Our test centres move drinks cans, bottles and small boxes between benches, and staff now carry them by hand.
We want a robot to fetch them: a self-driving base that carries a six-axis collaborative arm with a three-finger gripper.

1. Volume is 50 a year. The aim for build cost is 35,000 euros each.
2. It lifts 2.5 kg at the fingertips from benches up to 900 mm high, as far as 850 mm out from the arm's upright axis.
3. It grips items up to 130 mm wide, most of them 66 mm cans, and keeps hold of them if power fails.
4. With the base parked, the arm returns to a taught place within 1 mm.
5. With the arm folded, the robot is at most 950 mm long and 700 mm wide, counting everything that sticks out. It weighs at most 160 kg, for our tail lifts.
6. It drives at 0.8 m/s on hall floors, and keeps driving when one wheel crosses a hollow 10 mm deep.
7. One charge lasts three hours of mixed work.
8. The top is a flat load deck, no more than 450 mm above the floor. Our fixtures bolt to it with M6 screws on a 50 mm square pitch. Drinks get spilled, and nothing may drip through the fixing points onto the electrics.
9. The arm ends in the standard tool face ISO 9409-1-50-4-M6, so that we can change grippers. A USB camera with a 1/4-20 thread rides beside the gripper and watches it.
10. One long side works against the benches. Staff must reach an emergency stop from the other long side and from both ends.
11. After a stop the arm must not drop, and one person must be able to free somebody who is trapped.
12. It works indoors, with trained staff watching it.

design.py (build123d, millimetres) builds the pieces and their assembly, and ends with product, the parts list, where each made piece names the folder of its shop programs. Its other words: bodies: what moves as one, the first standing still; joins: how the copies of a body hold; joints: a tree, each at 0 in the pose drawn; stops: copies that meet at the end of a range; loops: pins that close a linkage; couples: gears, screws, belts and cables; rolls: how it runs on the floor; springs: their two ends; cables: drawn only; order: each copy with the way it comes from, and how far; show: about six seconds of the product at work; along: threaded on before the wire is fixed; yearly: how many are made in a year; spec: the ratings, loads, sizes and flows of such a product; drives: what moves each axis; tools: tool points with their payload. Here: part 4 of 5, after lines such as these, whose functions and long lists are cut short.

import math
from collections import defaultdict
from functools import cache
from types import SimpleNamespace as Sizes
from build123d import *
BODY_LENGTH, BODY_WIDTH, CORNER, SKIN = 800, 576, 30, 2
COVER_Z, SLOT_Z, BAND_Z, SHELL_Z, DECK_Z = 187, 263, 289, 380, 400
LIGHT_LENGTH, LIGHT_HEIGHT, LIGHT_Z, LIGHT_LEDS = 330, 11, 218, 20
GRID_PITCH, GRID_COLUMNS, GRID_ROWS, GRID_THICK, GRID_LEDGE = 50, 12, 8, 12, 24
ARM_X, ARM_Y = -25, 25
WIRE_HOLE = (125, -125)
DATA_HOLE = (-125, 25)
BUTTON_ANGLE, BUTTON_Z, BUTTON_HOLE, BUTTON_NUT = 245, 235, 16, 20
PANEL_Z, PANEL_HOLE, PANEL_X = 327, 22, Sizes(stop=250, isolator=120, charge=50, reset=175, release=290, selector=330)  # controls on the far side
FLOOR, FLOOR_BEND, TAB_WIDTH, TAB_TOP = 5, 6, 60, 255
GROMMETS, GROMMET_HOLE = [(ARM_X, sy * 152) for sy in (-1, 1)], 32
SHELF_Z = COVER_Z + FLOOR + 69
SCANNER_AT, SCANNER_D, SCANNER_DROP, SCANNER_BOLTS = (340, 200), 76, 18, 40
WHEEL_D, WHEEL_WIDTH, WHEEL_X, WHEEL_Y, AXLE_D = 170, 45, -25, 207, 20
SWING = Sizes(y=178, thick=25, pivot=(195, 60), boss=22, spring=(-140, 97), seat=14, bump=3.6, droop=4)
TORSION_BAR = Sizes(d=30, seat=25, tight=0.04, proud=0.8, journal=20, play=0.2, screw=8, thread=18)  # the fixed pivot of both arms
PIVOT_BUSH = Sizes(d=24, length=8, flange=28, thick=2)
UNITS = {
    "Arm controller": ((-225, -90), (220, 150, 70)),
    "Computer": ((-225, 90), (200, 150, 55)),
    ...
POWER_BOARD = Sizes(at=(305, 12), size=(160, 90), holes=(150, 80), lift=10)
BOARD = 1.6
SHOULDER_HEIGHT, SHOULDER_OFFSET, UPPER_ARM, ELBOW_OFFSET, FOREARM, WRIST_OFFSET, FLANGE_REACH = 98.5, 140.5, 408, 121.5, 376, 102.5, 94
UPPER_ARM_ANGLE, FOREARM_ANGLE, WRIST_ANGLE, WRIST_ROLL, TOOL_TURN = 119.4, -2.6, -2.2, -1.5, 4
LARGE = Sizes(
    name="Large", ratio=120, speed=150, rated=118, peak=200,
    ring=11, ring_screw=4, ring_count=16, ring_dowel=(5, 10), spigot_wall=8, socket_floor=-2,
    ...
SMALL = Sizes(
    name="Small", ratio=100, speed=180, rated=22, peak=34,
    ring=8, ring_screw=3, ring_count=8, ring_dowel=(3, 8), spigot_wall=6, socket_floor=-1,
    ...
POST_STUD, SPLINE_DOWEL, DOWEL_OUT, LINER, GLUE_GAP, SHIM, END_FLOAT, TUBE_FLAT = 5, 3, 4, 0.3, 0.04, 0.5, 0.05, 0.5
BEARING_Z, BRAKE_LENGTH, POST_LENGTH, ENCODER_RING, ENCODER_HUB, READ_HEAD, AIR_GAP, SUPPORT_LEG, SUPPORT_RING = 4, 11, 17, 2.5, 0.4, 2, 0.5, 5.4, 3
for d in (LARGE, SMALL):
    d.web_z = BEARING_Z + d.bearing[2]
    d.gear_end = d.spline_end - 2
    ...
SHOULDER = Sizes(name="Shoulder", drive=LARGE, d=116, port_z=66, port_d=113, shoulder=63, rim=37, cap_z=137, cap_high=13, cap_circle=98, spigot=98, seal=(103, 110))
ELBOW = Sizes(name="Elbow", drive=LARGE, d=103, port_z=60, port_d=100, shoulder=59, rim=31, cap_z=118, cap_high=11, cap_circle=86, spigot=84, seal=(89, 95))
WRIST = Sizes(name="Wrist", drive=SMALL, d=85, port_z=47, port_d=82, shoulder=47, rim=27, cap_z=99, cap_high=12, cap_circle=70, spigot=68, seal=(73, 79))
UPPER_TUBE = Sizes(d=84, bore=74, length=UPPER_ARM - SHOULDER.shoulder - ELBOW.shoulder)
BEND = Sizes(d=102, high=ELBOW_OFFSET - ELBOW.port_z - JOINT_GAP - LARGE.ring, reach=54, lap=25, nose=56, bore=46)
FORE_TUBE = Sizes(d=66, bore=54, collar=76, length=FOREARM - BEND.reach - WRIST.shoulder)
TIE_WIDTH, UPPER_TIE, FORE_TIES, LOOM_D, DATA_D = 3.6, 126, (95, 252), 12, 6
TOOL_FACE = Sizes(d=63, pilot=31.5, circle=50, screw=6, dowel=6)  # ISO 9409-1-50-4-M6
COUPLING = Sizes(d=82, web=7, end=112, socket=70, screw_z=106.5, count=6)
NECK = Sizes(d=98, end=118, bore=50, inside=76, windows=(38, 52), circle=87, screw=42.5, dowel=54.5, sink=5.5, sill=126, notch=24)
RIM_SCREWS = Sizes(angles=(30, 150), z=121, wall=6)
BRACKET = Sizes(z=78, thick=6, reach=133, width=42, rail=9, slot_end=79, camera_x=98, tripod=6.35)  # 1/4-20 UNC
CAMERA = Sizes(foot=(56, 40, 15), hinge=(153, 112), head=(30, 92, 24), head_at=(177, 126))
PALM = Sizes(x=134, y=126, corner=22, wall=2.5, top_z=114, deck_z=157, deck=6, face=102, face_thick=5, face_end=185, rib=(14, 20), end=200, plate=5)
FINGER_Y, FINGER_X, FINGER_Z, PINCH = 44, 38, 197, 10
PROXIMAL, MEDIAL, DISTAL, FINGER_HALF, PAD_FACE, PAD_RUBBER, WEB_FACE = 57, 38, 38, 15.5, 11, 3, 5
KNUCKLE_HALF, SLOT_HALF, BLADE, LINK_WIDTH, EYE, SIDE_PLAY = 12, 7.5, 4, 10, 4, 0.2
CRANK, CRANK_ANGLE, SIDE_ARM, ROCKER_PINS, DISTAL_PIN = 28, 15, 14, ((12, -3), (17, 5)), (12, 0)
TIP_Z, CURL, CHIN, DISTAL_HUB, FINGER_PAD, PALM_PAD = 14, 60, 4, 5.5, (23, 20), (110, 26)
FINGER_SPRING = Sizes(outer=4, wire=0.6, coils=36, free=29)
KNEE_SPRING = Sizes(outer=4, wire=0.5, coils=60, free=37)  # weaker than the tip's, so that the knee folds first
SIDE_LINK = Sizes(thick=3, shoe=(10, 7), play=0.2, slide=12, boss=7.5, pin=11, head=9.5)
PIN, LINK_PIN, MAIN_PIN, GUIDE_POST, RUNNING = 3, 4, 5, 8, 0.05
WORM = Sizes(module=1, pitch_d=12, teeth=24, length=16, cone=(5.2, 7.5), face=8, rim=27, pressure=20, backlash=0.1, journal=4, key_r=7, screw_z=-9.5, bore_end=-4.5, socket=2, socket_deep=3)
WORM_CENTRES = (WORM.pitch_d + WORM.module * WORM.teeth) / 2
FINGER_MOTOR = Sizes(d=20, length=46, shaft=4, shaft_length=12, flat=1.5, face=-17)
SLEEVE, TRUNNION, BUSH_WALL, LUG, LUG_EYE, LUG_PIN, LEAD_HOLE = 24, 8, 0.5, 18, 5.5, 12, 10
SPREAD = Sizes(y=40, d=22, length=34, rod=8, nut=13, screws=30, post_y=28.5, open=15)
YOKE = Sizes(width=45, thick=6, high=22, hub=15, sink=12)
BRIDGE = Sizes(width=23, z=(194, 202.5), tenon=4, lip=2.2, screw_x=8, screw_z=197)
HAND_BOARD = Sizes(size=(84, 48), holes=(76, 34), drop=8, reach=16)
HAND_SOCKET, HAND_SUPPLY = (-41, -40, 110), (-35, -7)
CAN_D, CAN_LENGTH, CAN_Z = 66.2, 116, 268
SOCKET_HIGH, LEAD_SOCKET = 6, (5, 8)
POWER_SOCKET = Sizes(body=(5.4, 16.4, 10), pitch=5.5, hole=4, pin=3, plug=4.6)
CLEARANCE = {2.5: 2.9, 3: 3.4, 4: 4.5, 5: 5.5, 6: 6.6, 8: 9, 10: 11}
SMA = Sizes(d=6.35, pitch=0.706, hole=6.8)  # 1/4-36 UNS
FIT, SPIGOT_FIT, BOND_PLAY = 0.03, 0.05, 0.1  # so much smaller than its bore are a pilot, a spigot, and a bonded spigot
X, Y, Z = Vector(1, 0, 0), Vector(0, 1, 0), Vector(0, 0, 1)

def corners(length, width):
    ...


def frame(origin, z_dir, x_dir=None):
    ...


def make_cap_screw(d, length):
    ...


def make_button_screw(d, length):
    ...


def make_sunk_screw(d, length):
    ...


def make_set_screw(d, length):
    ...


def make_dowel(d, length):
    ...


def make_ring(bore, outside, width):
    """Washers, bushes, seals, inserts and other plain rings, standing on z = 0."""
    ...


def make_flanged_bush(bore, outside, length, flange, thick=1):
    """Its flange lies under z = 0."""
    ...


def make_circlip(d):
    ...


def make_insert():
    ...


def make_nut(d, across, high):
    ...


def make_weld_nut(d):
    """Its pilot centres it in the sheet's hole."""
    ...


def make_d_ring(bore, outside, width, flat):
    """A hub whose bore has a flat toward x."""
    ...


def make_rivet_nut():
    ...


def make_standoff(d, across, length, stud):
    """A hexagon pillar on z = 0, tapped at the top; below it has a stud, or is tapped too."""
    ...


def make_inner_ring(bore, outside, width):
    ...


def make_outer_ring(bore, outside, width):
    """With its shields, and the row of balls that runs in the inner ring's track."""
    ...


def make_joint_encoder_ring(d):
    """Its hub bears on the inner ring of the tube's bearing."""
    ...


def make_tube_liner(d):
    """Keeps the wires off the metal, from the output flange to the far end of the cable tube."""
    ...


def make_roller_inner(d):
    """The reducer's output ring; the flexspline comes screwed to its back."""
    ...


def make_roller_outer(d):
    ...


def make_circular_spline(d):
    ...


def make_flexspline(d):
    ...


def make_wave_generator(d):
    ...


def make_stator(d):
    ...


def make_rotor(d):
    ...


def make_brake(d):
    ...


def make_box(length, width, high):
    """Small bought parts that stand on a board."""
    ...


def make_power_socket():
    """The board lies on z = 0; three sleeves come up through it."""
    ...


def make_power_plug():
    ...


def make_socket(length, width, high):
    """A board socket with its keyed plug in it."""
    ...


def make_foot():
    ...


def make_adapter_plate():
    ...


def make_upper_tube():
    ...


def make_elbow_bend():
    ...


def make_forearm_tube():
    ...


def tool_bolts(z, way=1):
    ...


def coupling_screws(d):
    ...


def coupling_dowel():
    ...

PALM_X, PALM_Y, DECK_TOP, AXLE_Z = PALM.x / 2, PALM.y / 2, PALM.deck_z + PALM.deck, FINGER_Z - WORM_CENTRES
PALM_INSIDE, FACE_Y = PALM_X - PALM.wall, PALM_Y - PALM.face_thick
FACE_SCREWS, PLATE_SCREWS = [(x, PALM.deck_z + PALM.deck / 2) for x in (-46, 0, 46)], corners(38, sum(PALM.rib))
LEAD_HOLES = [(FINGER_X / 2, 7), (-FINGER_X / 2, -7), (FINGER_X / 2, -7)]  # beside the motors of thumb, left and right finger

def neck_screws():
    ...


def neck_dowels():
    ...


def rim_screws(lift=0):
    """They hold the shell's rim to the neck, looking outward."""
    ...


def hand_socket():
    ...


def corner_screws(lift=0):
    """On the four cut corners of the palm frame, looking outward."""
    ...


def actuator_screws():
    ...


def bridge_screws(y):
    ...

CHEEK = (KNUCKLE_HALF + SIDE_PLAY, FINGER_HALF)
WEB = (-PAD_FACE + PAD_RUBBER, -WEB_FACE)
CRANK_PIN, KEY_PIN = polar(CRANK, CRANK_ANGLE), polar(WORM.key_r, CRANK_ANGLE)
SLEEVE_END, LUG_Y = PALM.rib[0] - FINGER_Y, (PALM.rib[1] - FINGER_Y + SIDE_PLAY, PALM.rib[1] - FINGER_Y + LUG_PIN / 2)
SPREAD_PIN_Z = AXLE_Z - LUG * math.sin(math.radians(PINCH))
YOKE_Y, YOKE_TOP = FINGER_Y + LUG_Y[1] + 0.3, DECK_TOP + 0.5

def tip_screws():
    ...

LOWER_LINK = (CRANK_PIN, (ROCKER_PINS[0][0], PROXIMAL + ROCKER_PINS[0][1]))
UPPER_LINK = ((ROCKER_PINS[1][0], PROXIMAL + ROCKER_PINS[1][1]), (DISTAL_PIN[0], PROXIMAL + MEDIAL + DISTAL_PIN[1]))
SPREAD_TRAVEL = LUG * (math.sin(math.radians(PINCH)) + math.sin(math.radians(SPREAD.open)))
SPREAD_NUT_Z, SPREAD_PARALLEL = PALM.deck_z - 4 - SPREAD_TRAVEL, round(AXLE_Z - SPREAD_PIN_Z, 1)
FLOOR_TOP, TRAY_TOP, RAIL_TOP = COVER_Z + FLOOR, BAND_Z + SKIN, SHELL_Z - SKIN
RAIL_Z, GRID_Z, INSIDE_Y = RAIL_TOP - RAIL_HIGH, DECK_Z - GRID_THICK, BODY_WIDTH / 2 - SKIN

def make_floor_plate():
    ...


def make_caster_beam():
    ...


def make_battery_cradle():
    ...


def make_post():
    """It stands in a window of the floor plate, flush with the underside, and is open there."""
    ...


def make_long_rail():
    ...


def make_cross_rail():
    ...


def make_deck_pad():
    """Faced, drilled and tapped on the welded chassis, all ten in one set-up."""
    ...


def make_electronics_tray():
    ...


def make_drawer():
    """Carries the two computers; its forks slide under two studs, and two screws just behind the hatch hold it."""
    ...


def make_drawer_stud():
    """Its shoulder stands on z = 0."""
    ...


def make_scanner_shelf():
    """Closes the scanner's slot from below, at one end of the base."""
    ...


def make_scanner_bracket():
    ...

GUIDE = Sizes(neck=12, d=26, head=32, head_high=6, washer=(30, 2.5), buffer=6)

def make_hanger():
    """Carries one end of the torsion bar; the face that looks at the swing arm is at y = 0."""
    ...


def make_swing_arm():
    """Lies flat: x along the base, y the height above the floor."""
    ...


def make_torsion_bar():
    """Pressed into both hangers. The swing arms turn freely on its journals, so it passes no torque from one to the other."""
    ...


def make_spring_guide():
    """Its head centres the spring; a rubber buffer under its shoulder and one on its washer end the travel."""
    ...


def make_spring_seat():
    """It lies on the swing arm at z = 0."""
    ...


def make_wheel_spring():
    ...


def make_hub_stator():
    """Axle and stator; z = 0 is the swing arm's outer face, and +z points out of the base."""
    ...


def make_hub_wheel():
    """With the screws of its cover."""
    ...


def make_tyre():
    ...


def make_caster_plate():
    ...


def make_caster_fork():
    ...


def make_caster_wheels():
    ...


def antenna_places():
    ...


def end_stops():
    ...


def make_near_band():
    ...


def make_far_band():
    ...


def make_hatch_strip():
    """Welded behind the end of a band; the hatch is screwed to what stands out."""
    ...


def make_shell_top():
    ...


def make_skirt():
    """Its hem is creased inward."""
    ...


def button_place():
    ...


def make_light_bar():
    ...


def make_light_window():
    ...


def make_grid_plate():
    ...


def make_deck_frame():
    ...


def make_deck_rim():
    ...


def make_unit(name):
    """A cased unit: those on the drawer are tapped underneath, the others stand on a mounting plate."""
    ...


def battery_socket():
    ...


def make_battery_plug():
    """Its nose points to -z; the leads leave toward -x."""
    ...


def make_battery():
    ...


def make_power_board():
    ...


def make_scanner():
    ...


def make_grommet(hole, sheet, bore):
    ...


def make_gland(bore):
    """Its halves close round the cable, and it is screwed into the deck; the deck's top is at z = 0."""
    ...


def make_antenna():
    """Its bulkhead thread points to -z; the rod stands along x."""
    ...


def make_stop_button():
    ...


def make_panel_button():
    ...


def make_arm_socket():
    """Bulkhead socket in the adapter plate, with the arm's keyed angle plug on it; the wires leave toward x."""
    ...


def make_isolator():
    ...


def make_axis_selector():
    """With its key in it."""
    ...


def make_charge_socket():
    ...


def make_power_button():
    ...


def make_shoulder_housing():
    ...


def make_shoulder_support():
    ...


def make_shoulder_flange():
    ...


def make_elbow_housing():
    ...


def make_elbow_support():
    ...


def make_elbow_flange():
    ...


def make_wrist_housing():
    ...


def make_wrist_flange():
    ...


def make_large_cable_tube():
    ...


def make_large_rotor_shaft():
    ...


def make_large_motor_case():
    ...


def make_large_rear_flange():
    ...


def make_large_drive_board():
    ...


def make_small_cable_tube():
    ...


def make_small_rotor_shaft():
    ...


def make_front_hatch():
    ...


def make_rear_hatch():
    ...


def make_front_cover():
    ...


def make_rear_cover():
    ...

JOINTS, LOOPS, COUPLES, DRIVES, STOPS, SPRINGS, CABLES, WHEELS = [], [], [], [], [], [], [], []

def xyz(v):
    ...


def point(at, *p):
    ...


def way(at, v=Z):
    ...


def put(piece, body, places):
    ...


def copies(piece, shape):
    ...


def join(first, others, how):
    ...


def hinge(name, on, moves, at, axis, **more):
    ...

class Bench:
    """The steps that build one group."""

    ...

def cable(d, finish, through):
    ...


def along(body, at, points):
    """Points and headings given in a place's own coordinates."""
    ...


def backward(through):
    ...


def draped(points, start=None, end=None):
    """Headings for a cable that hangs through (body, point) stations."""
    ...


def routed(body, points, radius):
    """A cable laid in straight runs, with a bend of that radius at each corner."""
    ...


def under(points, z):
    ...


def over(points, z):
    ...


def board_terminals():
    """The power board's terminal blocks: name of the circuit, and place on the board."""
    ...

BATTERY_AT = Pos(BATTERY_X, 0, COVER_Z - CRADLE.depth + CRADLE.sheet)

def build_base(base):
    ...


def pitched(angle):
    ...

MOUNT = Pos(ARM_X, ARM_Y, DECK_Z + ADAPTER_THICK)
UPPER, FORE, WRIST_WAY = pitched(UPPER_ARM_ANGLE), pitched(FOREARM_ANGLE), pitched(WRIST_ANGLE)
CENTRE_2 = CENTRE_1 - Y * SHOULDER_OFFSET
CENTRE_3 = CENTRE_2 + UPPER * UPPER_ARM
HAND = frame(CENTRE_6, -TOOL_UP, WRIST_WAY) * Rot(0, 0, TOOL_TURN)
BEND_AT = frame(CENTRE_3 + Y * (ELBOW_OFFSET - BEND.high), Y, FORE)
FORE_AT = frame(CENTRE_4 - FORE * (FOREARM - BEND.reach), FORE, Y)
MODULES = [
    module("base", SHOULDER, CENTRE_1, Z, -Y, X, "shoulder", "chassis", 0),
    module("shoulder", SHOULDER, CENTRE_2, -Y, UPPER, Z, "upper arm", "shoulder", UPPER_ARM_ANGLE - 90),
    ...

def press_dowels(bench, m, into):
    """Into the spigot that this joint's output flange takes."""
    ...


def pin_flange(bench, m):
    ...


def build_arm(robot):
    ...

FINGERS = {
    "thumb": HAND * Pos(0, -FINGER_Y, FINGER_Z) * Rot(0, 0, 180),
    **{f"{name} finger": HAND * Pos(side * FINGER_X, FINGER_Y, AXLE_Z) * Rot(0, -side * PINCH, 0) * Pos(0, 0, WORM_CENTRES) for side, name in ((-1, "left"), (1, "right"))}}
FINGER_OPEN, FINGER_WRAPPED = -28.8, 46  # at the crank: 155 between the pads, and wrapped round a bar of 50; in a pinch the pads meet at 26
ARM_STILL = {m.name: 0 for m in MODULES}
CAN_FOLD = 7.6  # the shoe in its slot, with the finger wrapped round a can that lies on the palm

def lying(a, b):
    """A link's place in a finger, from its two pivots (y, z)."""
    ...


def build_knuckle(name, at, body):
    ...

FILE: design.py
def build_finger(name, at, body):
    bench, knuckle, worm, by = build_knuckle(name, at, body)
    across, out, tipward = way(at, X), way(at, Y), way(at)
    part = lambda what: f"{name} {what}"
    spot = lambda y, z, x=0: point(at, x, y, z)
    side_on = lambda y, z, x: at * frame((x, y, z), X, Y)
    pad_on = lambda z: at * frame((0, WEB[0], z), -Y, Z)
    knee, last = PROXIMAL, PROXIMAL + MEDIAL
    sector = Bench(part("crank"))
    crank = sector.fit("Crank", part("crank"), at * Rot(CRANK_ANGLE, 0, 0))
    wheel = sector.fit("Worm wheel", part("crank"), side_on(0, 0, 0), -way(at * Rot(CRANK_ANGLE, 0, 0), Y))
    sector.dowel(PIN, 14, part("crank"), side_on(*KEY_PIN, -7), crank + wheel)
    lower = sector.fit("Lower link", part("lower link"), at * lying(*LOWER_LINK), way(at * lying(*LOWER_LINK)), 30)
    sector.dowel(PIN, LINK_WIDTH, part("lower link"), side_on(*CRANK_PIN, -LINK_WIDTH / 2), lower)
    sector.fit("Rocker", part("rocker"), side_on(0, knee, -BLADE / 2), tipward, 30)
    sector.dowel(PIN, LINK_WIDTH, part("lower link"), side_on(*LOWER_LINK[1], -LINK_WIDTH / 2), lower)
    upper = sector.fit("Upper link", part("upper link"), at * lying(*UPPER_LINK), tipward, 30)
    sector.dowel(PIN, LINK_WIDTH, part("upper link"), side_on(*UPPER_LINK[0], -LINK_WIDTH / 2), upper)
    distal = sector.fit("Distal phalanx", part("distal"), at * Pos(0, 0, last), tipward, 30)
    join(sector.fit("Spring pin", part("upper link"), at * frame((LINK_WIDTH / 2, *UPPER_LINK[1]), -X), -across, 50), upper, "press")
    bench.add(sector, tipward, 40)
    medial = bench.fit("Medial phalanx", part("medial"), at * Pos(0, 0, knee), -out, 40)
    bench.dowel(PIN, 24, part("medial"), side_on(0, last, -KNUCKLE_HALF), medial)
    proximal = bench.fit("Proximal phalanx", part("proximal"), at, -out, 40)
    bench.dowel(MAIN_PIN, 30, part("proximal"), side_on(0, 0, -15), proximal)
    bench.dowel(PIN, 30, part("proximal"), side_on(0, knee, -15), proximal)
    link_x = FINGER_HALF + 0.1
    head, link_mid, spring_x = link_x + SIDE_LINK.thick + 0.2, link_x + SIDE_LINK.thick / 2, -FINGER_HALF - SIDE_PLAY - KNEE_SPRING.outer / 2
    link = bench.fit("Side link", part("side link"), side_on(SIDE_ARM, 0, link_x), across, 20)
    shoe = bench.fit("Link shoe", part("shoe"), side_on(SIDE_ARM, knee, link_x), across, 20)
    for carrier, z, seat in ((body, 0, knuckle), (part("medial"), knee, medial)):
        join(bench.fit("Shoulder pin", carrier, side_on(SIDE_ARM, z, head), across, 20), seat, "press")
        join(bench.fit("Anchor pin", carrier, at * frame((spring_x - KNEE_SPRING.outer / 2, SIDE_ARM, z), -X), -across, 20), seat, "press")
    spring = bench.fit("Knee spring", body, at * Pos(spring_x, SIDE_ARM, PIN / 2), out, 20)
    SPRINGS.append({"copy": spring[0], "from": [body, xyz(spot(SIDE_ARM, PIN / 2, spring_x))], "to": [part("medial"), xyz(spot(SIDE_ARM, knee - PIN / 2, spring_x))]})
    hooks = Pos(-CHEEK[0] - FINGER_SPRING.outer / 2, 0, 0) * lying((SIDE_ARM, knee), UPPER_LINK[1]) * Pos(0, 0, PIN / 2)
    spring = bench.fit("Finger spring", part("medial"), at * hooks, out, 20)
    SPRINGS.append({"copy": spring[0], "from": [part("medial"), xyz((at * hooks).position)], "to": [part("upper link"), xyz(point(at * hooks, 0, 0, finger_spring_length()))]})
    tip = bench.fit("Fingertip", part("distal"), at * Pos(0, 0, last), tipward, 30)
    bench.screw("Cap", 3, 10, part("distal"), [at * Pos(*p, last + TIP_Z + 4) for p in tip_screws()])
    for piece, phalanx, z in ((proximal, "proximal", 30.5), (medial, "medial", knee + 22), (tip, "distal", last + 26)):
        join(bench.fit("Finger pad", part(phalanx), pad_on(z), -out, 20), piece, "glue")
    # In an empty hand the proximal pad lands on the palm's edge at about 36 degrees of the crank; the rest of the stroke folds the knee.
    hinge(name, body, part("crank"), spot(0, 0), across, range=[FINGER_OPEN, FINGER_WRAPPED], after={"spread": 0, part("fold"): 0, part("tip"): 0})
    hinge(part("root"), body, part("proximal"), spot(0, 0), across)
    hinge(part("knee"), part("proximal"), part("medial"), spot(0, knee), across)
    # When something stops the proximal phalanx and the crank goes on, the knee folds round it, and then the tip curls.
    # All three pads lie on the can with 33 degrees of knee, 59 of tip and 7.6 of the slot; the bar takes 40 degrees of knee and 11.8 of the slot.
    wrapping = {**ARM_STILL, "spread": SPREAD_PARALLEL, part("root"): 0}
    hinge(part("tip"), part("medial"), part("distal"), spot(0, last), across, range=[0, CURL], after={**wrapping, part("fold"): CAN_FOLD}, holds_by=distal + medial)
    hinge(part("lower link"), part("crank"), part("lower link"), spot(*CRANK_PIN), across)
    hinge(part("rocker"), part("proximal"), part("rocker"), spot(0, knee), across)
    hinge(part("upper link"), part("rocker"), part("upper link"), spot(*UPPER_LINK[0]), across)
    hinge(part("side link"), body, part("side link"), spot(SIDE_ARM, 0, link_mid), across)
    JOINTS.append({"name": part("fold"), "type": "slide", "on": part("side link"), "moves": part("shoe"), "at": xyz(spot(SIDE_ARM, knee, link_mid)), "axis": xyz(tipward),
                   "range": [0, SIDE_LINK.slide], "after": {**wrapping, part("tip"): 0}, "holds_by": "load"})
    STOPS.extend({"joint": part("fold"), "at": end, "between": shoe + link} for end in (0, SIDE_LINK.slide))
    for first, second, where in (("lower link", "rocker", spot(*LOWER_LINK[1])), ("upper link", "distal", spot(*UPPER_LINK[1])), ("shoe", "medial", spot(SIDE_ARM, knee, link_mid))):
        LOOPS.append({"between": [part(first), part(second)], "at": xyz(where), "axis": xyz(across)})
    STOPS.extend({"joint": part("tip"), "at": end, "between": distal + medial} for end in (0, CURL))
    COUPLES.append({"follows": part("worm"), "drive": name, "ratio": WORM_SENSE * WORM.teeth, "between": worm + wheel})
    # The hardened, polished worm runs in grease on a throated bronze wheel: 340 MPa on the flanks at the rating, and 500 at the peak.
    # The peak needs 31% of efficiency, which they give up to a friction of 0.17.
    DRIVES.append({"joint": name, "by": by, "rated": 3, "peak": 6.4, "speed": 60, "brake": True})
    return bench


def finger_spring_length():
    return math.dist((SIDE_ARM, PROXIMAL), UPPER_LINK[1]) - PIN


def make_finger_spring():
    return make_ring(FINGER_SPRING.outer - 2 * FINGER_SPRING.wire, FINGER_SPRING.outer, finger_spring_length())


def make_knee_spring():
    return make_ring(KNEE_SPRING.outer - 2 * KNEE_SPRING.wire, KNEE_SPRING.outer, PROXIMAL - PIN)


WORM_PHASE, WORM_SENSE = 0, -1
HAND_BOARD_AT = HAND * Pos(0, 0, PALM.deck_z - HAND_BOARD.drop) * Rot(180, 0, 0)


def motor_socket(x, y):
    return x + math.copysign(HAND_BOARD.reach, x), y


def hand_board_parts():
    """Sockets on the gripper's board, all on its open face and at its edge: three fingers, the spread actuator, the supply."""
    top = Pos(0, 0, BOARD)
    return [("Lead socket", Pos(*motor_socket(x, -y)) * top) for x, y in LEAD_HOLES] + [("Lead socket", Pos(0, -18) * top * Rot(0, 0, 90)), ("Lead socket", Pos(*HAND_SUPPLY) * top)]


def build_gripper():
    bench, down, ahead = Bench("gripper"), way(HAND), way(HAND, Y)
    here = lambda places: [HAND * p for p in places]
    palm = bench.fit("Palm frame", "hand", HAND)
    join(bench.fit("Lead grommet", "hand", here(over(LEAD_HOLES, PALM.deck_z)), -down, 20), palm, "snap")
    seats = lambda side, y: [HAND * frame((x, side * y, AXLE_Z), Y * side) for x in ((-FINGER_X, FINGER_X) if side > 0 else (0,))]
    for side in (-1, 1):
        join(bench.fit("Sleeve bush", "hand", seats(side, PALM.rib[0]), -ahead * side, 8), palm, "press")
    case, ram = put("Spread actuator", "hand", HAND * Pos(0, SPREAD.y)), put("Spread rod", "yoke", HAND * Pos(0, SPREAD.y))
    bench.step(case + ram, -down)
    bench.screw("Cap", 3, 8, "hand", here(under(actuator_screws(), PALM.deck_z - 3)))
    for name, at in FINGERS.items():
        body = "hand" if name == "thumb" else f"{name} knuckle"
        bench.add(build_finger(name, at, body), way(at, Y), 70)
        if name != "thumb":
            hinge(f"{name} spread", "hand", body, point(at, 0, 0, -WORM_CENTRES), ahead)
            pin = point(at, LUG if name == "left finger" else -LUG, LUG_Y[1] + 2, -WORM_CENTRES)
            LOOPS.append({"between": ["yoke", body], "type": "slot", "at": xyz(pin), "axis": xyz(ahead), "along": xyz(way(HAND, X))})
    bench.fit("Yoke", "yoke", HAND, ahead, 70)
    bench.screw("Cap", 4, 20, "yoke", [HAND * Pos(0, SPREAD.y, YOKE_TOP + YOKE.high - YOKE.sink)])
    bench.fit("Guide bridge", "hand", HAND, ahead, 70)
    bench.dowel(GUIDE_POST, 45, "hand", HAND * Pos(0, SPREAD.post_y, BRIDGE.z[1] - 45), palm)
    JOINTS.append({"name": "spread", "type": "slide", "on": "hand", "moves": "yoke", "at": xyz(point(HAND, 0, SPREAD.post_y, SPREAD_PIN_Z)), "axis": xyz(down), "range": [0, round(SPREAD_TRAVEL, 2)]})
    # The wrist can push a fingertip sideways with 110 N, which is 860 N at the yoke: the post takes the moment, and the actuator only the thrust.
    DRIVES.append({"joint": "spread", "by": case + ram, "rated": 100, "peak": 200, "speed": 10, "brake": True})
    for piece, side in (("Pair face", 1), ("Thumb face", -1)):
        face = Bench(piece.lower())
        sheet = face.fit(piece, "hand", HAND * frame((0, side * FACE_Y, 0), Y * side, -X * side))
        join(face.fit("Trunnion bush", "hand", [at * Rot(180, 0, 0) for at in seats(side, PALM_Y)], ahead * side, 20), sheet, "press")
        bench.add(face, ahead * side, 30)
        bench.screw("Button", 3, 10, "hand", [HAND * frame((x, side * PALM_Y, z), Y * side) for x, z in FACE_SCREWS])
    bench.screw("Button", 3, 10, "hand", here(bridge_screws(PALM_Y)))
    plate = bench.fit("Palm plate", "hand", HAND * Pos(0, 0, PALM.end), way(HAND, X), 140)
    bench.screw("Sunk", 3, 10, "hand", here(over(PLATE_SCREWS, PALM.end + PALM.plate)))
    join(bench.fit("Palm pad", "hand", HAND * Pos(0, 0, PALM.end + PALM.plate), way(HAND, X), 140), plate, "glue")
    bench.fit("Hand board pillar", "hand", here(under(corners(*HAND_BOARD.holes), PALM.deck_z)), -down)
    card = Bench("gripper board")
    board = card.fit("Hand board", "hand", HAND_BOARD_AT)
    for piece, place in hand_board_parts():
        join(card.fit(piece, "hand", spot := HAND_BOARD_AT * place, way(spot), 20), board, "solder")
    bench.add(card, -down, 60)
    bench.screw("Cap", 3, 6, "hand", here(under(corners(*HAND_BOARD.holes), PALM.deck_z - HAND_BOARD.drop - BOARD)))
    cup = Bench("neck")
    neck = cup.fit("Neck", "hand", HAND)
    for at in over(neck_dowels(), PALM.deck_z - 6):
        cup.dowel(4, 10, "hand", HAND * at, neck)
    cup.dowel(3, 8, "hand", HAND * coupling_dowel() * Pos(0, 0, 4) * Rot(180, 0, 0), neck)
    bench.add(cup, -down, 60)
    bench.screw("Cap", 4, 45, "hand", here(under(neck_screws(), COUPLING.end + NECK.sink)))
    cover = Bench("palm shell")
    shell = cover.fit("Palm shell", "hand", HAND)
    join(cover.fit("Hand socket", "hand", at := HAND * hand_socket(), way(at)), shell, "glue")
    bench.add(cover, -down, 110)
    bench.screw("Button", 3, 8, "hand", here(corner_screws(PALM.wall)))
    bench.screw("Button", 3, 12, "hand", here(rim_screws(RIM_SCREWS.wall)))
    return bench


def fit_hand(robot):
    down = way(HAND)
    end = Bench("tool flange")
    press_dowels(end, MODULES[5], flange := end.fit("Tool flange", "hand", HAND))
    robot.add(end, down, 60)
    pin_flange(robot, MODULES[5])
    robot.dowel(TOOL_FACE.dowel, 12, "hand", HAND * Pos(TOOL_FACE.circle / 2, 0, FLANGE_REACH - 6), flange)
    mount = Bench("camera")
    mount.fit("Camera bracket", "hand", HAND)
    clip, head = put("Camera clip", "hand", HAND), put("Camera head", "camera", HAND)
    mount.step(clip + head, way(HAND, X), 70)
    mount.fit("Tripod screw", "hand", HAND * Pos(BRACKET.camera_x, 0, BRACKET.z + BRACKET.thick), down, 30)
    join(mount.fit("Camera tie", "hand", HAND, in_place="tied"), clip, "tie")
    hinge("camera tilt", "hand", "camera", point(HAND, CAMERA.hinge[0], 0, CAMERA.hinge[1]), way(HAND, Y), range=[-45, 15], holds_by=clip + head)
    robot.add(mount, down, 40)
    robot.screw("Set", 5, 8, "hand", [HAND * frame((FIT / 2 - TOOL_FACE.d / 2 - 8, 0, BRACKET.z + 5), -X)])
    robot.fit("Coupling", "hand", HAND, down)
    robot.screw("Sunk", 6, 16, "hand", [HAND * p for p in tool_bolts(FLANGE_REACH + COUPLING.web)])
    robot.add(build_gripper(), down, 40)
    robot.screw("Button", 4, 12, "hand", [HAND * p for p in coupling_screws(COUPLING.d)])
    robot.fit("Can", "can", HAND * Pos(0, 0, CAN_Z), way(HAND, X), 120)
    JOINTS.append({"name": "can", "type": "slide", "on": "hand", "moves": "can", "at": xyz(point(HAND, 0, 0, CAN_Z + CAN_LENGTH / 2)), "axis": xyz(way(HAND, X)), "range": [0, 120], "loose": True})


# ---------------------------------------------------------------- wiring
BUS = [(-1, "#c0281e plastic"), (0, "#2f8f4e plastic"), (1, "black plastic")]  # the pole of +48 V, of the CAN pair and of the return
LEAD, POWER, WRAP = "black plastic", "#d8651e plastic", "#9ccbd3 plastic"


def bend_for(wire):
    return 3 * wire + 0.02


def abreast(pole, wire):
    """How far from the middle one of three wires lies."""
    return pole * (wire + 0.05)


def plug_back(d, pole):
    return Vector(d.socket_r, pole * POWER_SOCKET.pitch, d.board_z + BOARD + SOCKET_HIGH)


def twisted(body, centre, heading, first, second, offset):
    """The middle of a twist that takes a wire from one side to another."""
    side = (first + second).normalized() if (first + second).length > 0.1 else heading.cross(first) * 2
    return [(body, centre + side * offset, heading)]


def through_tube(m, pole, wire, side):
    """From the output flange, where the wires lie abreast toward side, up the cable tube and over to the socket."""
    d, at, offset = m.h.drive, m.at * Rot(0, 0, m.h.drive.bus_angle), abreast(pole, wire)
    plug, top = plug_back(d, pole), d.board_z + BOARD + d.arch + bend_for(d.wire)
    arch = routed(m.housed, [point(at, *p) for p in ((0, offset, d.brake_z), (0, offset, top), (plug.X, plug.Y, top), plug)], bend_for(wire))
    return [(m.driven, point(at, 0, 0, d.socket_floor) + side * offset, way(at)), *twisted(m.driven, point(at, 0, 0, d.spline_end), way(at), side, way(at, Y), offset), *arch]


def round_board(d, pole, wire):
    """From a plug over the board's edge, and down beside it."""
    plug, gap = plug_back(d, pole), d.board / 2 + 2.6
    far = Vector(max(gap, d.socket_r + 2 * bend_for(wire)), abreast(pole, wire), plug.Z)
    return [(plug, Z), ((plug + far) / 2 + Z * (far - plug).length / 2, far - plug), (far, -Z), (Vector(gap, far.Y, d.board_z), -Z)]


def through_port(m, pole, wire):
    """From the other bus socket down beside the motor, and out of the port."""
    run, z, r = round_board(m.h.drive, pole, wire), m.h.port_z, bend_for(wire)
    x, y, _ = run[-1][0]
    return along(m.housed, m.at, [*run, ((x, y, z + r), -Z), ((x + r, y, z), X)])


def unit_face(name, side, across, high):
    """A point on one of a unit's four walls, so far along that wall and above the tray."""
    (x, y), (length, width, _) = UNITS[name]
    return Vector(x + side.X * length / 2 + abs(side.Y) * across, y + side.Y * width / 2 + abs(side.X) * across, TRAY_TOP + high)


def top_of(name, dx=0, dy=0):
    (x, y), (*_, high) = UNITS[name]
    return Vector(x + dx, y + dy, TRAY_TOP + high)


def wire_arm():
    base, shoulder, elbow, *wrists = MODULES
    side, thick, thin = lambda m: way(m.at, Y), LARGE.wire, SMALL.wire
    for pole, colour in BUS:
        o = abreast(pole, thick)  # the loop in the foot lets the plug go on while the arm hangs above it
        loop = routed("chassis", [point(MOUNT, *p) for p in ((14, o, 8), (27 - o, o, 8), (27 - o, 25 - o, 12), (o, 25 - o, 17), (o, 0, 19), (o, 0, 28))], bend_for(thick))
        cable(thick, colour, loop + through_tube(base, pole, thick, X))
        cable(thick, colour, through_port(base, pole, thick) + through_tube(shoulder, pole, thick, side(base)))
        twist = twisted("upper arm", (CENTRE_2 + CENTRE_3) / 2, UPPER, side(shoulder), side(elbow), o)
        cable(thick, colour, through_port(shoulder, pole, thick) + twist + backward(through_port(elbow, pole, thick)))
        o = abreast(pole, thin)
        turn = along("forearm", BEND_AT, [((0, o, BEND.high - 32), Z), ((32, o, BEND.high), X), ((BEND.reach + BEND.lap, o, BEND.high), X)])
        twist = twisted("forearm", point(FORE_AT, 0, 0, FORE_TUBE.length / 2), FORE, way(BEND_AT, Y), side(wrists[0]), o)
        cable(thin, colour, backward(through_tube(elbow, pole, thin, way(BEND_AT, Y))) + turn + twist + backward(through_port(wrists[0], pole, thin)))
        for before, m in zip(wrists, wrists[1:]):
            cable(thin, colour, backward(through_tube(before, pole, thin, side(m))) + backward(through_port(m, pole, thin)))
    for m in MODULES:
        d, plug = m.h.drive, m.h.drive.board_z - SOCKET_HIGH
        at, lead_r, brake_r, winding = m.at * Rot(0, 0, d.lead_angle), d.stator / 2 - 2.5, d.brake / 2 + 5.5, d.stator_z + d.stator_length
        if d is SMALL:
            cable(d.lead, LEAD, along(m.housed, at, [((lead_r, 0, winding), Z), ((lead_r, 0, plug), Z)]))
        for pole, _ in BUS if d is LARGE else ():
            cable(d.lead, LEAD, along(m.housed, at, round_board(d, pole, d.lead) + [((lead_r, abreast(pole, d.lead), z), -Z) for z in (winding + 6, winding)]))
        cable(1.5, LEAD, along(m.housed, m.at * Rot(0, 0, d.brake_angle), [((d.brake / 2, 0, plug - 6), X), ((brake_r, 0, plug - 0.5), Z), ((brake_r, 0, plug), Z)]))

def wire_gripper():
    low, r = PALM.deck_z - HAND_BOARD.drop - BOARD - SOCKET_HIGH, HAND_BOARD.reach / 2
    lay = lambda d, *points: cable(d, LEAD, routed("hand", [point(HAND, *p) for p in points], bend_for(d)))
    for name, (x, y), motor_x in zip(FINGERS, LEAD_HOLES, (0, -FINGER_X, FINGER_X)):
        side, out = math.copysign(1, x - motor_x), math.copysign(1, x)
        leave = along("hand" if name == "thumb" else f"{name} knuckle", HAND, [((motor_x + side * FINGER_MOTOR.d / 2, y, AXLE_Z), X * side)])
        cable(2.5, LEAD, leave + along("hand", HAND, [((x, y, AXLE_Z - 9), -Z), ((x, y, low), -Z), ((x + out * r, y, low - r), X * out), ((*motor_socket(x, y), low), Z)]))
    lay(1.8, (0, SPREAD.y - SPREAD.d / 2, low - 10), (0, 18, low - 10), (0, 18, low))
    (x, y, z), (sx, sy) = HAND_SOCKET, HAND_SUPPLY
    lay(2, (x, y, z + 16), (x, y, low + 2), (sx - 16, -22, low + 2), (sx - 16, -sy, low + 2), (sx - 16, -sy, low - 11), (sx, -sy, low - 11), (sx, -sy, low))


def terminal(name):
    x, y = board_terminals()[name]
    return Vector(POWER_BOARD.at[0] + x, POWER_BOARD.at[1] + y, TRAY_TOP + POWER_BOARD.lift + BOARD)


def from_computer(lane, *points):
    """From a socket behind the rear hatch, back over the computer, and on through those points."""
    start = unit_face("Computer", -X, lane - UNITS["Computer"][0][1], 28)
    return [start, (start.X - 36, lane, start.Z), (start.X - 36, lane, 361), *points]


def wire_base():
    def lay(d, *points, colour=LEAD):
        cable(d, colour, routed("chassis", points, bend_for(d)))

    def drop(d, points, end, colour=LEAD):
        """It comes down on its end from the level of the last point."""
        lay(d, *points, (end.X, end.Y, Vector(points[-1]).Z), end, colour=colour)

    def jumper(d, start, end, level, colour=LEAD):
        drop(d, [start, (start.X, start.Y, level)], end, colour)

    def computer(lane, level):
        return from_computer(lane, (-110, lane, 361), (-110, lane, level))

    def controller(across, high):
        """From a socket behind the rear hatch, round into the channel between the two computers."""
        start = unit_face("Arm controller", -X, across, high)
        return [start, (start.X - 30, start.Y, start.Z), (start.X - 30, 0, start.Z), (-95, 0, start.Z)]

    def riser(side, dx, dy, first, second):
        """Through a grommet of the tray."""
        x, y = GROMMETS[side > 0]
        return [(x + dx, y + dy, first), (x + dx, y + dy, second)]

    panel, relay = lambda x, deep, dz=0: Vector(x, BODY_WIDTH / 2 - deep, PANEL_Z + dz), lambda dx, dy: top_of("Safety relay", dx, dy)
    # 48 V
    main, charge = (point(BATTERY_AT * battery_socket(), -24, dy, 8) for dy in (-7, 7))
    lay(7, main, main - X * 23, *riser(1, 6, 6, main.Z, PANEL_Z - 4), (50, 195, PANEL_Z - 4), (PANEL_X.isolator, 195, PANEL_Z - 4), panel(PANEL_X.isolator, 42, -4), colour=POWER)
    lay(5, charge, charge - X * 18, (5, GROMMETS[1][1] + 8.5, charge.Z), *riser(1, -2, 8.5, charge.Z, PANEL_Z), (ARM_X - 2, 235, PANEL_Z), (PANEL_X.charge, 235, PANEL_Z), panel(PANEL_X.charge, 24))
    drop(7, [panel(PANEL_X.isolator, 42, 4), (PANEL_X.isolator, 95, PANEL_Z + 4), (terminal("battery").X, 95, PANEL_Z + 4)], terminal("battery"), POWER)
    jumper(5, terminal("contactor") - X * 5, top_of("First contactor", -15, -10), 366, POWER)
    jumper(5, top_of("First contactor", 15, 10), top_of("Second contactor", -15, 10), 366, POWER)
    jumper(5, top_of("Second contactor", 15, -10), terminal("contactor") + X * 5, 366, POWER)
    drop(3, [unit_face("Second contactor", X, 10, 44)], top_of("Precharge resistor", 0, 10), POWER)
    jumper(3, top_of("Precharge resistor", 0, -15), top_of("Precharge relay", 5), 330, POWER)
    drop(3, [start := unit_face("Second contactor", -Y, 24, 44), (start.X, top_of("Precharge relay").Y, start.Z)], top_of("Precharge relay", -5), POWER)
    drop(7, [*controller(15, 19), (-20, terminal("arm").Y, 334)], terminal("arm"), POWER)
    drop(7, controller(30, 49), point(MOUNT, 0, 0, -24), POWER)
    jumper(7, top_of("Wheel driver", 15, 35), terminal("wheels"), 350, POWER)
    jumper(4, top_of("Converter 24 V", 72, 35), terminal("24 V"), 345, POWER)
    drop(4, [start := top_of("Converter 12 V", 35, -10), (start.X, start.Y, 342), (330, start.Y, 342)], terminal("12 V"), POWER)
    for side, swing in ((-1, "right swing arm"), (1, "left swing arm")):
        axle, end = Vector(WHEEL_X, side * (SWING.y - 12), WHEEL_D / 2), unit_face("Wheel driver", -X, side * 20, 22)
        (x, y, _), top = climb = riser(side, 0, -side * 6, COVER_Z - 8, end.Z + 12 * (side > 0))
        bow = [(swing, axle, -Y * side), (swing, (x, y, axle.Z + 20), Z), ("chassis", (x - 19, y, axle.Z + 57), Z)]  # slack for the swing arm's travel
        cable(6, LEAD, bow + routed("chassis", [*climb, *([(25, y - 40, top[2]), (25, end.Y, end.Z)] if side > 0 else [(x + 40, end.Y, end.Z)]), end], bend_for(6)))
    # 24 V, and the stop circuit
    jumper(3, top_of("Converter 24 V", -72, 20), relay(40, -25), 360)
    lay(4, start := relay(48, 15), (start.X, start.Y, 338), unit_face("First contactor", -X, 10, 47))
    lay(4, start := relay(40, 27), (start.X, start.Y, 338), (190, 180, 338), (295, 180, 338), unit_face("Second contactor", Y, 0, 47))
    drop(3, [panel(PANEL_X.stop, 42), (PANEL_X.stop, 176, PANEL_Z), (155, 176, PANEL_Z)], relay(30, 15))
    drop(3, [panel(PANEL_X.reset, 42, 5), (PANEL_X.reset, 185, PANEL_Z + 5), (145, 185, PANEL_Z + 5)], relay(20, 15))
    start, end = unit_face("Safety relay", -Y, 45, 12), unit_face("Precharge relay", -X, 0, 12)
    lay(3, start, (start.X, end.Y, end.Z), end)
    rear, front = (point(at, 0, 0, -42) for at in end_stops())
    lay(3, rear, (-300, rear.Y, rear.Z), (-270, 250, TRAY_TOP + 7), (270, 250, TRAY_TOP + 7), (300, rear.Y, rear.Z), front)
    end = unit_face("Safety relay", Y, 15, front.Z - 6 - TRAY_TOP)
    lay(3, front - Z * 6, (315, front.Y, end.Z), (315, 186, end.Z), (end.X, 186, end.Z), end)
    jumper(3, relay(-20, -25), top_of("Wheel driver", -45, 35), 352)
    lay(3, *controller(45, 27), (-60, 0, TRAY_TOP + 27), (45, 70, TRAY_TOP + 19), (45, 110, TRAY_TOP + 14), unit_face("Safety relay", -X, -25, 14))
    for side in (-1, 1):
        climb = riser(side, 8.5, -4.5, LIGHT_Z, 343)
        drop(3, [(10, side * (INSIDE_Y - 8), LIGHT_Z), (10, climb[0][1], LIGHT_Z), *climb, (52, climb[0][1] - side * 60, 343)], top_of("Converter 24 V", -72, 10 * side - 15))
    # Brake release: fuse, selector, button, converter, and back to the switched rail
    start, selector, button = terminal("release"), PANEL_X.selector, PANEL_X.release
    lay(4, start, (start.X, start.Y, 357), (selector, 178, 357), (selector, 178, PANEL_Z), panel(selector, 42), colour=POWER)
    lay(4, *[panel(x, deep, 6) for x, deep in ((selector, 42), (selector, 58), (button, 58), (button, 42))], colour=POWER)
    start, end = panel(button, 42, -6), unit_face("Release converter", Y, -14, 17)
    lay(4, start, (button, 180, start.Z), (end.X, 180, start.Z), (end.X, 90, start.Z), (end.X, 60, end.Z), end, colour=POWER)
    jumper(4, top_of("Release converter", 10, -5), terminal("release return"), 342, POWER)
    start, end = panel(selector, 42, -6), unit_face("Safety relay", Y, 30, 20)
    lay(3, start, (selector, 222, start.Z), (selector, 200, end.Z), (selector, 181, end.Z), (end.X, 181, end.Z), end)
    # 12 V and data
    drop(4, [*computer(100, 336), (65, 100, 336)], top_of("Converter 12 V", -40, 20))
    for side, lane, level in ((1, GROMMETS[1][1], 325), (-1, 44, 324)):
        x, y, z = side * SCANNER_AT[0], side * SCANNER_AT[1], SHELF_Z - 9
        lay(4, *computer(lane, level), *[(-110, GROMMETS[0][1], level)] * (side < 0), *riser(side, -8, 0, level, z), (x - side * 100, side * 152, z), (x - side * 70, y, z), (x - side * SCANNER_D / 2, y, z))
    lay(3, *computer(36, 331), (-110, -160, 331), *riser(-1, -4, -8, 331, BUTTON_Z), point(button_place(), 0, 0, -130), point(button_place(), 0, 0, -24))
    lay(3, *computer(123, TRAY_TOP + 14), unit_face("Safety relay", -X, -12, 14))
    lay(3, *computer(80, TRAY_TOP + 10), unit_face("Inertial unit", -X, 0, 10))
    end = unit_face("Router", -X, 25, 10)
    lay(4, *computer(52, end.Z), (-80, 52, end.Z), (-80, end.Y, end.Z), end)
    end = unit_face("Wheel driver", -X, 38, 12)
    lay(4, *computer(60, end.Z), (-70, 60, end.Z), (-50, 45, end.Z), (42, 45, end.Z), (42, end.Y, end.Z), end)
    start, end = unit_face("Arm controller", -X, 55, 10), unit_face("Computer", -X, -50, 10)
    lay(4, start, (start.X - 16, start.Y, start.Z), (start.X - 16, end.Y, end.Z), end)
    for at, across in zip(antenna_places(), (-25, -10)):
        start, end = point(at, 0, 0, -10), unit_face("Router", -X, across, 14)
        lay(2.5, start, (-378, start.Y, start.Z), (-378, start.Y, 371), (-103, end.Y, 371), (-103, end.Y, end.Z), end)


def beside(centre, axis, distance, towards, radius):
    return centre + axis * distance + towards * radius


# The two slack loops behind the upper arm
LEAD_LOOP = [(-110, -70, 470), (-112, -10, 455), (-140, 70, 440), (-160, 150, 432), (-145, 190, 436), (-115, 175, 445), (-100, 100, 475), (-94, 10, 520)]
DATA_LOOP = [(-132, 55, 432), (-150, 120, 412), (-168, 190, 404), (-150, 232, 404), (-108, 225, 404), (-85, 170, 412), (-88, 100, 450)]


def wire_loom(robot):
    """The gripper's two wires and the camera's cable run up the outside of the arm in a spiral wrap."""
    back = pitched(UPPER_ARM_ANGLE + 90).rotate(Axis((0, 0, 0), UPPER), -50)
    behind = lambda angle: Y.rotate(Axis((0, 0, 0), FORE), angle)
    elbow, on = CENTRE_3 + Y * ELBOW_OFFSET, lambda body, *points: [(body, Vector(p)) for p in points]
    tied = lambda angle, d: [("forearm", beside(elbow, FORE, at, behind(angle), (FORE_TUBE.d + d) / 2 + 0.2)) for at in FORE_TIES]
    upper = on("upper arm", *[beside(CENTRE_2, UPPER, at, back, (UPPER_TUBE.d + LOOM_D) / 2 + 0.3) for at in (UPPER_TIE, UPPER_TIE + 30)], (-183, -95, 671), (-250, -100, 767), (-283, -96, 835))
    round_wrist = on("hand", (190, -182, 725), (231, -182, 718), (269, -172, 731), (298, -150, 757), (314, -115, 774))
    bands = on("forearm", (66, -50, 895)) + on("hand", (315, -95, 777))
    loom = [*upper, *on("upper arm", (-277, -74, 893), (-252, -50, 923)), *on("forearm", (-215, -20, 930), (-176, 22, 911)), *tied(20, LOOM_D),
            *on("forearm", (58, 27, 886), (67, -20, 898)), bands[0], *on("first wrist link", (64, -75, 884), (66, -125, 858), (87, -158, 806), (112, -170, 772), (146, -178, 744)),
            *round_wrist, bands[1], *on("hand", (312, -70, 777))]
    cable(LOOM_D, WRAP, wrap := draped(loom))
    for body, at, heading in (station for station in wrap if station[:2] in bands):
        cable(LOOM_D + 2, "white plastic", [(body, at + heading.normalized() * end * TIE_WIDTH / 2, heading) for end in (-1, 1)])
    x, y, z = HAND_SOCKET
    for offset, colour, slack in ((-1.25, "#d8343c plastic", (-96, -104, 452)), (1.25, "black plastic", (-100, -122, 430))):
        hole, start = Vector(*WIRE_HOLE, 0) + Y * offset, top_of("Safety relay", 10 + 1.2 * offset, -25)
        level = 368 + 1.2 * offset
        inside = routed("chassis", [start, (start.X, start.Y, level), hole + Z * level, hole + Z * DECK_Z], bend_for(2.4))
        outside = draped([*on("chassis", hole + Vector(-9, 0, DECK_Z + 11), (81, -123 + 6 * offset, 419), (20, -120 + offset, 416), (-50, -120 + offset, 418)),
                          *on("shoulder", slack, *[Vector(p) + X * offset for p in LEAD_LOOP]), *on("upper arm", (-102 + offset, -55, 555)),
                          *[(body, p + Y * offset) for body, p in loom], *on("hand", point(HAND, 25, -62 + offset, 48), point(HAND, -20, -52 + offset, 42), point(HAND, x, y + offset, z - 46))], -X, way(HAND))
        cable(2.4, colour, inside + outside)
    plug = frame((107, -183, 795), Vector(19, -14, -28), Vector(28, 0, 19))
    inside = routed("chassis", from_computer(DATA_HOLE[1], (*DATA_HOLE, 361), (*DATA_HOLE, DECK_Z)), bend_for(DATA_D))
    cable(DATA_D, "#1f6fd0 plastic", inside + draped([
        *on("chassis", (*DATA_HOLE, DECK_Z + 8), *DATA_LOOP), *on("shoulder", (-100, 20, 500)), *on("upper arm", (-104, -48, 548)), *upper, *on("upper arm", (-271, -92, 898), (-240, -62, 921)), *on("forearm", (-200, -22, 919), (-163, 16, 903)), *tied(35, DATA_D),
        *on("forearm", (52, 4, 905), (66, -45, 908)), *on("first wrist link", (68, -100, 890), (72, -140, 860), point(plug, 0, 0, -42))], Z, way(plug)))
    under_loom = [(152, -194, 738), (194, -189, 708), (232, -184, 709), (272, -177, 723), (304, -155, 750), (323, -118, 772), (320, -65, 768)]
    hanging = [(308, -24, 715), (312, -16, 635), (324, -40, 572), (336, -76, 574), (340, -106, 640), (328, -138, 710), (322, -144, 770), (314, -98, 804), (336, -86, 810)]
    lead = draped([*on("first wrist link", point(plug, 0, 0, 38)), *on("hand", *under_loom, *hanging, point(HAND, BRACKET.camera_x + 16, 0, BRACKET.z - CAMERA.foot[2]))], way(plug), way(HAND))
    cable(3, LEAD, lead)
    body, bead, heading = lead[2]
    cable(10, LEAD, [(body, bead + heading.normalized() * end, heading) for end in (-11, 11)])  # the ferrite bead that is moulded on it
    robot.fit("Data plug", "first wrist link", plug, -Y)
    ties = robot.fit("Upper tie", "upper arm", frame(CENTRE_2 + UPPER * UPPER_TIE, UPPER, back), in_place="tied")
    join(ties, ["Upper tube-1"], "tie")
    join(robot.fit("Forearm tie", "forearm", [frame(elbow + FORE * at, FORE, behind(20)) for at in FORE_TIES], in_place="tied"), ["Forearm tube-1"], "tie")


robot = Bench("robot")
build_base(robot)
build_arm(robot)
fit_hand(robot)
wire_base()
wire_arm()
wire_gripper()
wire_loom(robot)
if __name__ == "__main__":
    assembly = Compound(children=[
        *copies("Floor plate", make_floor_plate()),  # Floor plate
        *copies("Weld nut M8", make_weld_nut(8)),  # Weld nut M8
        *copies("Caster beam", make_caster_beam()),  # Caster beam
        *copies("Post", make_post()),  # Post
        *copies("Dowel 5x50", make_dowel(5, 50)),  # Dowel 5x50
        *copies("Electronics tray", make_electronics_tray()),  # Electronics tray
        *copies("Weld nut M4", make_weld_nut(4)),  # Weld nut M4
        *copies("Weld nut M3", make_weld_nut(3)),  # Weld nut M3
        *copies("Long rail", make_long_rail()),  # Long rail
        *copies("Cross rail", make_cross_rail()),  # Cross rail
        *copies("Deck pad", make_deck_pad()),  # Deck pad
        *copies("Rivet nut M5", make_rivet_nut()),  # Rivet nut M5
        *copies("Floor grommet", make_grommet(GROMMET_HOLE, FLOOR, GROMMET_HOLE - 6)),  # Floor grommet
        *copies("Tray grommet", make_grommet(GROMMET_HOLE, SKIN, GROMMET_HOLE - 6)),  # Tray grommet
        *copies("Hanger", make_hanger()),  # Hanger
        *copies("Cap screw M8x20", make_cap_screw(8, 20)),  # Cap screw M8x20
        *copies("Swing arm", make_swing_arm()),  # Swing arm
        *copies("Pivot bush", make_flanged_bush(TORSION_BAR.journal, PIVOT_BUSH.d, PIVOT_BUSH.length, PIVOT_BUSH.flange, PIVOT_BUSH.thick)),  # Pivot bush
        *copies("Torsion bar", make_torsion_bar()),  # Torsion bar
        *copies("Hub stator", make_hub_stator()),  # Hub stator
        *copies("Hub wheel", make_hub_wheel()),  # Hub wheel
        *copies("Tyre", make_tyre()),  # Tyre
        *copies("Axle nut", make_nut(16, 24, 8)),  # Axle nut
        *copies("Set screw M8x16", make_set_screw(8, 16)),  # Set screw M8x16
        *copies("Wheel spring", make_wheel_spring()),  # Wheel spring
        *copies("Spring guide", make_spring_guide()),  # Spring guide
        *copies("Spring seat", make_spring_seat()),  # Spring seat
        *copies("Buffer", make_ring(GUIDE.neck, GUIDE.d, GUIDE.buffer)),  # Buffer
        *copies("Stop washer", make_ring(8.4, *GUIDE.washer)),  # Stop washer
        *copies("Cap screw M8x150", make_cap_screw(8, 150)),  # Cap screw M8x150
        *copies("Caster plate", make_caster_plate()),  # Caster plate
        *copies("Caster fork", make_caster_fork()),  # Caster fork
        *copies("Caster wheels", make_caster_wheels()),  # Caster wheels
        *copies("Cap screw M8x16", make_cap_screw(8, 16)),  # Cap screw M8x16
        *copies("Battery cradle", make_battery_cradle()),  # Battery cradle
        *copies("Battery", make_battery()),  # Battery
        *copies("Battery plug", make_battery_plug()),  # Battery plug
        *copies("Button screw M6x12", make_button_screw(6, 12)),  # Button screw M6x12
        *copies("Scanner bracket", make_scanner_bracket()),  # Scanner bracket
        *copies("Scanner", make_scanner()),  # Scanner
        *copies("Cap screw M3x6", make_cap_screw(3, 6)),  # Cap screw M3x6
        *copies("Scanner shelf", make_scanner_shelf()),  # Scanner shelf
        *copies("Cap screw M4x8", make_cap_screw(4, 8)),  # Cap screw M4x8
        *copies("Shelf pillar", make_standoff(5, 8, SHELF_Z - FLOOR_TOP, 0)),  # Shelf pillar
        *copies("Button screw M5x10", make_button_screw(5, 10)),  # Button screw M5x10
        *copies("Cap screw M5x16", make_cap_screw(5, 16)),  # Cap screw M5x16
        *copies("Arm controller", make_unit("Arm controller")),  # Arm controller
        *copies("Computer", make_unit("Computer")),  # Computer
        *copies("Router", make_unit("Router")),  # Router
        *copies("Inertial unit", make_unit("Inertial unit")),  # Inertial unit
        *copies("Wheel driver", make_unit("Wheel driver")),  # Wheel driver
        *copies("Converter 24 V", make_unit("Converter 24 V")),  # Converter 24 V
        *copies("Converter 12 V", make_unit("Converter 12 V")),  # Converter 12 V
        *copies("Safety relay", make_unit("Safety relay")),  # Safety relay
        *copies("First contactor", make_unit("First contactor")),  # First contactor
        *copies("Second contactor", make_unit("Second contactor")),  # Second contactor
        *copies("Precharge resistor", make_unit("Precharge resistor")),  # Precharge resistor
        *copies("Precharge relay", make_unit("Precharge relay")),  # Precharge relay
        *copies("Release converter", make_unit("Release converter")),  # Release converter
        *copies("Drawer", make_drawer()),  # Drawer
        *copies("Drawer stud", make_drawer_stud()),  # Drawer stud
        *copies("Board pillar", make_standoff(3, 5.5, POWER_BOARD.lift, 6)),  # Board pillar
        *copies("Power board", make_power_board()),  # Power board
        *copies("Shell top", make_shell_top()),  # Shell top
        *copies("Near band", make_near_band()),  # Near band
        *copies("Far band", make_far_band()),  # Far band
        *copies("Hatch strip", make_hatch_strip()),  # Hatch strip
        *copies("Stop button", make_stop_button()),  # Stop button
        *copies("Panel nut", make_nut(PANEL_HOLE, 26, 4)),  # Panel nut
        *copies("Isolator", make_isolator()),  # Isolator
        *copies("Reset button", make_panel_button()),  # Reset button
        *copies("Release button", make_panel_button()),  # Release button
        *copies("Axis selector", make_axis_selector()),  # Axis selector
        *copies("Charge socket", make_charge_socket()),  # Charge socket
        *copies("Front hatch", make_front_hatch()),  # Front hatch
        *copies("Button screw M5x8", make_button_screw(5, 8)),  # Button screw M5x8
        *copies("Rear hatch", make_rear_hatch()),  # Rear hatch
        *copies("Antenna", make_antenna()),  # Antenna
        *copies("Antenna nut", make_nut(SMA.d, 8, 2.5)),  # Antenna nut
        *copies("Skirt", make_skirt()),  # Skirt
        *copies("Light window", make_light_window()),  # Light window
        *copies("Light bar", make_light_bar()),  # Light bar
        *copies("Rear cover", make_rear_cover()),  # Rear cover
        *copies("Power button", make_power_button()),  # Power button
        *copies("Button nut", make_ring(BUTTON_HOLE, BUTTON_NUT, 4)),  # Button nut
        *copies("Front cover", make_front_cover()),  # Front cover
        *copies("Grid plate", make_grid_plate()),  # Grid plate
        *copies("Data gland", make_gland(DATA_D)),  # Data gland
        *copies("Wire sleeve", make_ring(5, CLEARANCE[6], GRID_THICK)),  # Wire sleeve
        *copies("Sunk screw M8x18", make_sunk_screw(8, 18)),  # Sunk screw M8x18
        *copies("Deck frame", make_deck_frame()),  # Deck frame
        *copies("Deck rim", make_deck_rim()),  # Deck rim
        *copies("Sunk screw M4x10", make_sunk_screw(4, 10)),  # Sunk screw M4x10
        *copies("Adapter plate", make_adapter_plate()),  # Adapter plate
        *copies("Sunk screw M8x30", make_sunk_screw(8, 30)),  # Sunk screw M8x30
        *copies("Dowel 6x20", make_dowel(6, 20)),  # Dowel 6x20
        *copies("Arm socket", make_arm_socket()),  # Arm socket
        *copies("Foot", make_foot()),  # Foot
        *copies("Dowel 5x10", make_dowel(5, 10)),  # Dowel 5x10
        *copies("Shoulder housing", make_shoulder_housing()),  # Shoulder housing
        *copies("Large roller bearing outer", make_roller_outer(LARGE)),  # Large roller bearing outer
        *copies("Large roller bearing inner", make_roller_inner(LARGE)),  # Large roller bearing inner
        *copies("Cap screw M4x20", make_cap_screw(4, 20)),  # Cap screw M4x20
        *copies("Shoulder seal", make_ring(*SHOULDER.seal, 3)),  # Shoulder seal
        *copies("Elbow seal", make_ring(*ELBOW.seal, 3)),  # Elbow seal
        *copies("Dowel 3x16", make_dowel(3, 16)),  # Dowel 3x16
        *copies("Large flexspline", make_flexspline(LARGE)),  # Large flexspline
        *copies("Large wave generator", make_wave_generator(LARGE)),  # Large wave generator
        *copies("Large circular spline", make_circular_spline(LARGE)),  # Large circular spline
        *copies("Shoulder flange", make_shoulder_flange()),  # Shoulder flange
        *copies("Large cable tube", make_large_cable_tube()),  # Large cable tube
        *copies("Large tube liner", make_tube_liner(LARGE)),  # Large tube liner
        *copies("Cap screw M8x18", make_cap_screw(8, 18)),  # Cap screw M8x18
        *copies("Large rotor shaft", make_large_rotor_shaft()),  # Large rotor shaft
        *copies("Large rotor", make_rotor(LARGE)),  # Large rotor
        *copies("Large tube bearing inner", make_inner_ring(*LARGE.tail_ball)),  # Large tube bearing inner
        *copies("Large tube bearing outer", make_outer_ring(*LARGE.tail_ball)),  # Large tube bearing outer
        *copies("Circlip 26", make_circlip(26)),  # Circlip 26
        *copies("Circlip 20", make_circlip(20)),  # Circlip 20
        *copies("Large ball bearing inner", make_inner_ring(*LARGE.ball)),  # Large ball bearing inner
        *copies("Large ball bearing outer", make_outer_ring(*LARGE.ball)),  # Large ball bearing outer
        *copies("Large motor case", make_large_motor_case()),  # Large motor case
        *copies("Large shaft seal", make_ring(LARGE.land, LARGE.shaft_seal, 3)),  # Large shaft seal
        *copies("Large nose seal", make_ring(*LARGE.nose_seal)),  # Large nose seal
        *copies("Large stator", make_stator(LARGE)),  # Large stator
        *copies("Large bearing shim", make_ring(LARGE.ball[1] - 4, LARGE.ball[1] - 0.1, SHIM)),  # Large bearing shim
        *copies("Large rear flange", make_large_rear_flange()),  # Large rear flange
        *copies("Cap screw M4x60", make_cap_screw(4, 60)),  # Cap screw M4x60
        *copies("Large brake hub", make_d_ring(LARGE.land, LARGE.brake_hub, BRAKE_LENGTH - 1, LARGE.flat)),  # Large brake hub
        *copies("Large brake", make_brake(LARGE)),  # Large brake
        *copies("Cap screw M3x12", make_cap_screw(3, 12)),  # Cap screw M3x12
        *copies("Large motor encoder ring", make_ring(LARGE.ring_seat, LARGE.encoder, ENCODER_RING)),  # Large motor encoder ring
        *copies("Joint pillar", make_standoff(3, 5.5, POST_LENGTH, POST_STUD)),  # Joint pillar
        *copies("Large drive board", make_large_drive_board()),  # Large drive board
        *copies("Power socket", make_power_socket()),  # Power socket
        *copies("Power plug", make_power_plug()),  # Power plug
        *copies("Lead socket", make_socket(*LEAD_SOCKET, SOCKET_HIGH)),  # Lead socket
        *copies("Read head", make_box(4, 6, READ_HEAD)),  # Read head
        *copies("Large joint encoder ring", make_joint_encoder_ring(LARGE)),  # Large joint encoder ring
        *copies("Shoulder support", make_shoulder_support()),  # Shoulder support
        *copies("Insert M3", make_insert()),  # Insert M3
        *copies("Cap screw M3x16", make_cap_screw(3, 16)),  # Cap screw M3x16
        *copies("Upper tube", make_upper_tube()),  # Upper tube
        *copies("Sunk screw M4x16", make_sunk_screw(4, 16)),  # Sunk screw M4x16
        *copies("Elbow housing", make_elbow_housing()),  # Elbow housing
        *copies("Elbow flange", make_elbow_flange()),  # Elbow flange
        *copies("Elbow support", make_elbow_support()),  # Elbow support
        *copies("Elbow bend", make_elbow_bend()),  # Elbow bend
        *copies("Forearm tube", make_forearm_tube()),  # Forearm tube
        *copies("Sunk screw M5x10", make_sunk_screw(5, 10)),  # Sunk screw M5x10
        *copies("Wrist housing", make_wrist_housing()),  # Wrist housing
        *copies("Small roller bearing outer", make_roller_outer(SMALL)),  # Small roller bearing outer
        *copies("Small roller bearing inner", make_roller_inner(SMALL)),  # Small roller bearing inner
        *copies("Wrist seal", make_ring(*WRIST.seal, 3)),  # Wrist seal
        *copies("Small flexspline", make_flexspline(SMALL)),  # Small flexspline
        *copies("Small wave generator", make_wave_generator(SMALL)),  # Small wave generator
        *copies("Small circular spline", make_circular_spline(SMALL)),  # Small circular spline
        *copies("Wrist flange", make_wrist_flange()),  # Wrist flange
        *copies("Small cable tube", make_small_cable_tube()),  # Small cable tube
        *copies("Small tube liner", make_tube_liner(SMALL)),  # Small tube liner
        *copies("Cap screw M5x14", make_cap_screw(5, 14)),  # Cap screw M5x14
        *copies("Small rotor shaft", make_small_rotor_shaft()),  # Small rotor shaft
        *copies("Small rotor", make_rotor(SMALL)),  # Small rotor
        *copies("Small tube bearing inner", make_inner_ring(*SMALL.tail_ball)),  # Small tube bearing inner
        *copies("Small tube bearing outer", make_outer_ring(*SMALL.tail_ball)),  # Small tube bearing outer
        *copies("Circlip 15", make_circlip(15)),  # Circlip 15
        *copies("Circlip 10", make_circlip(10)),  # Circlip 10
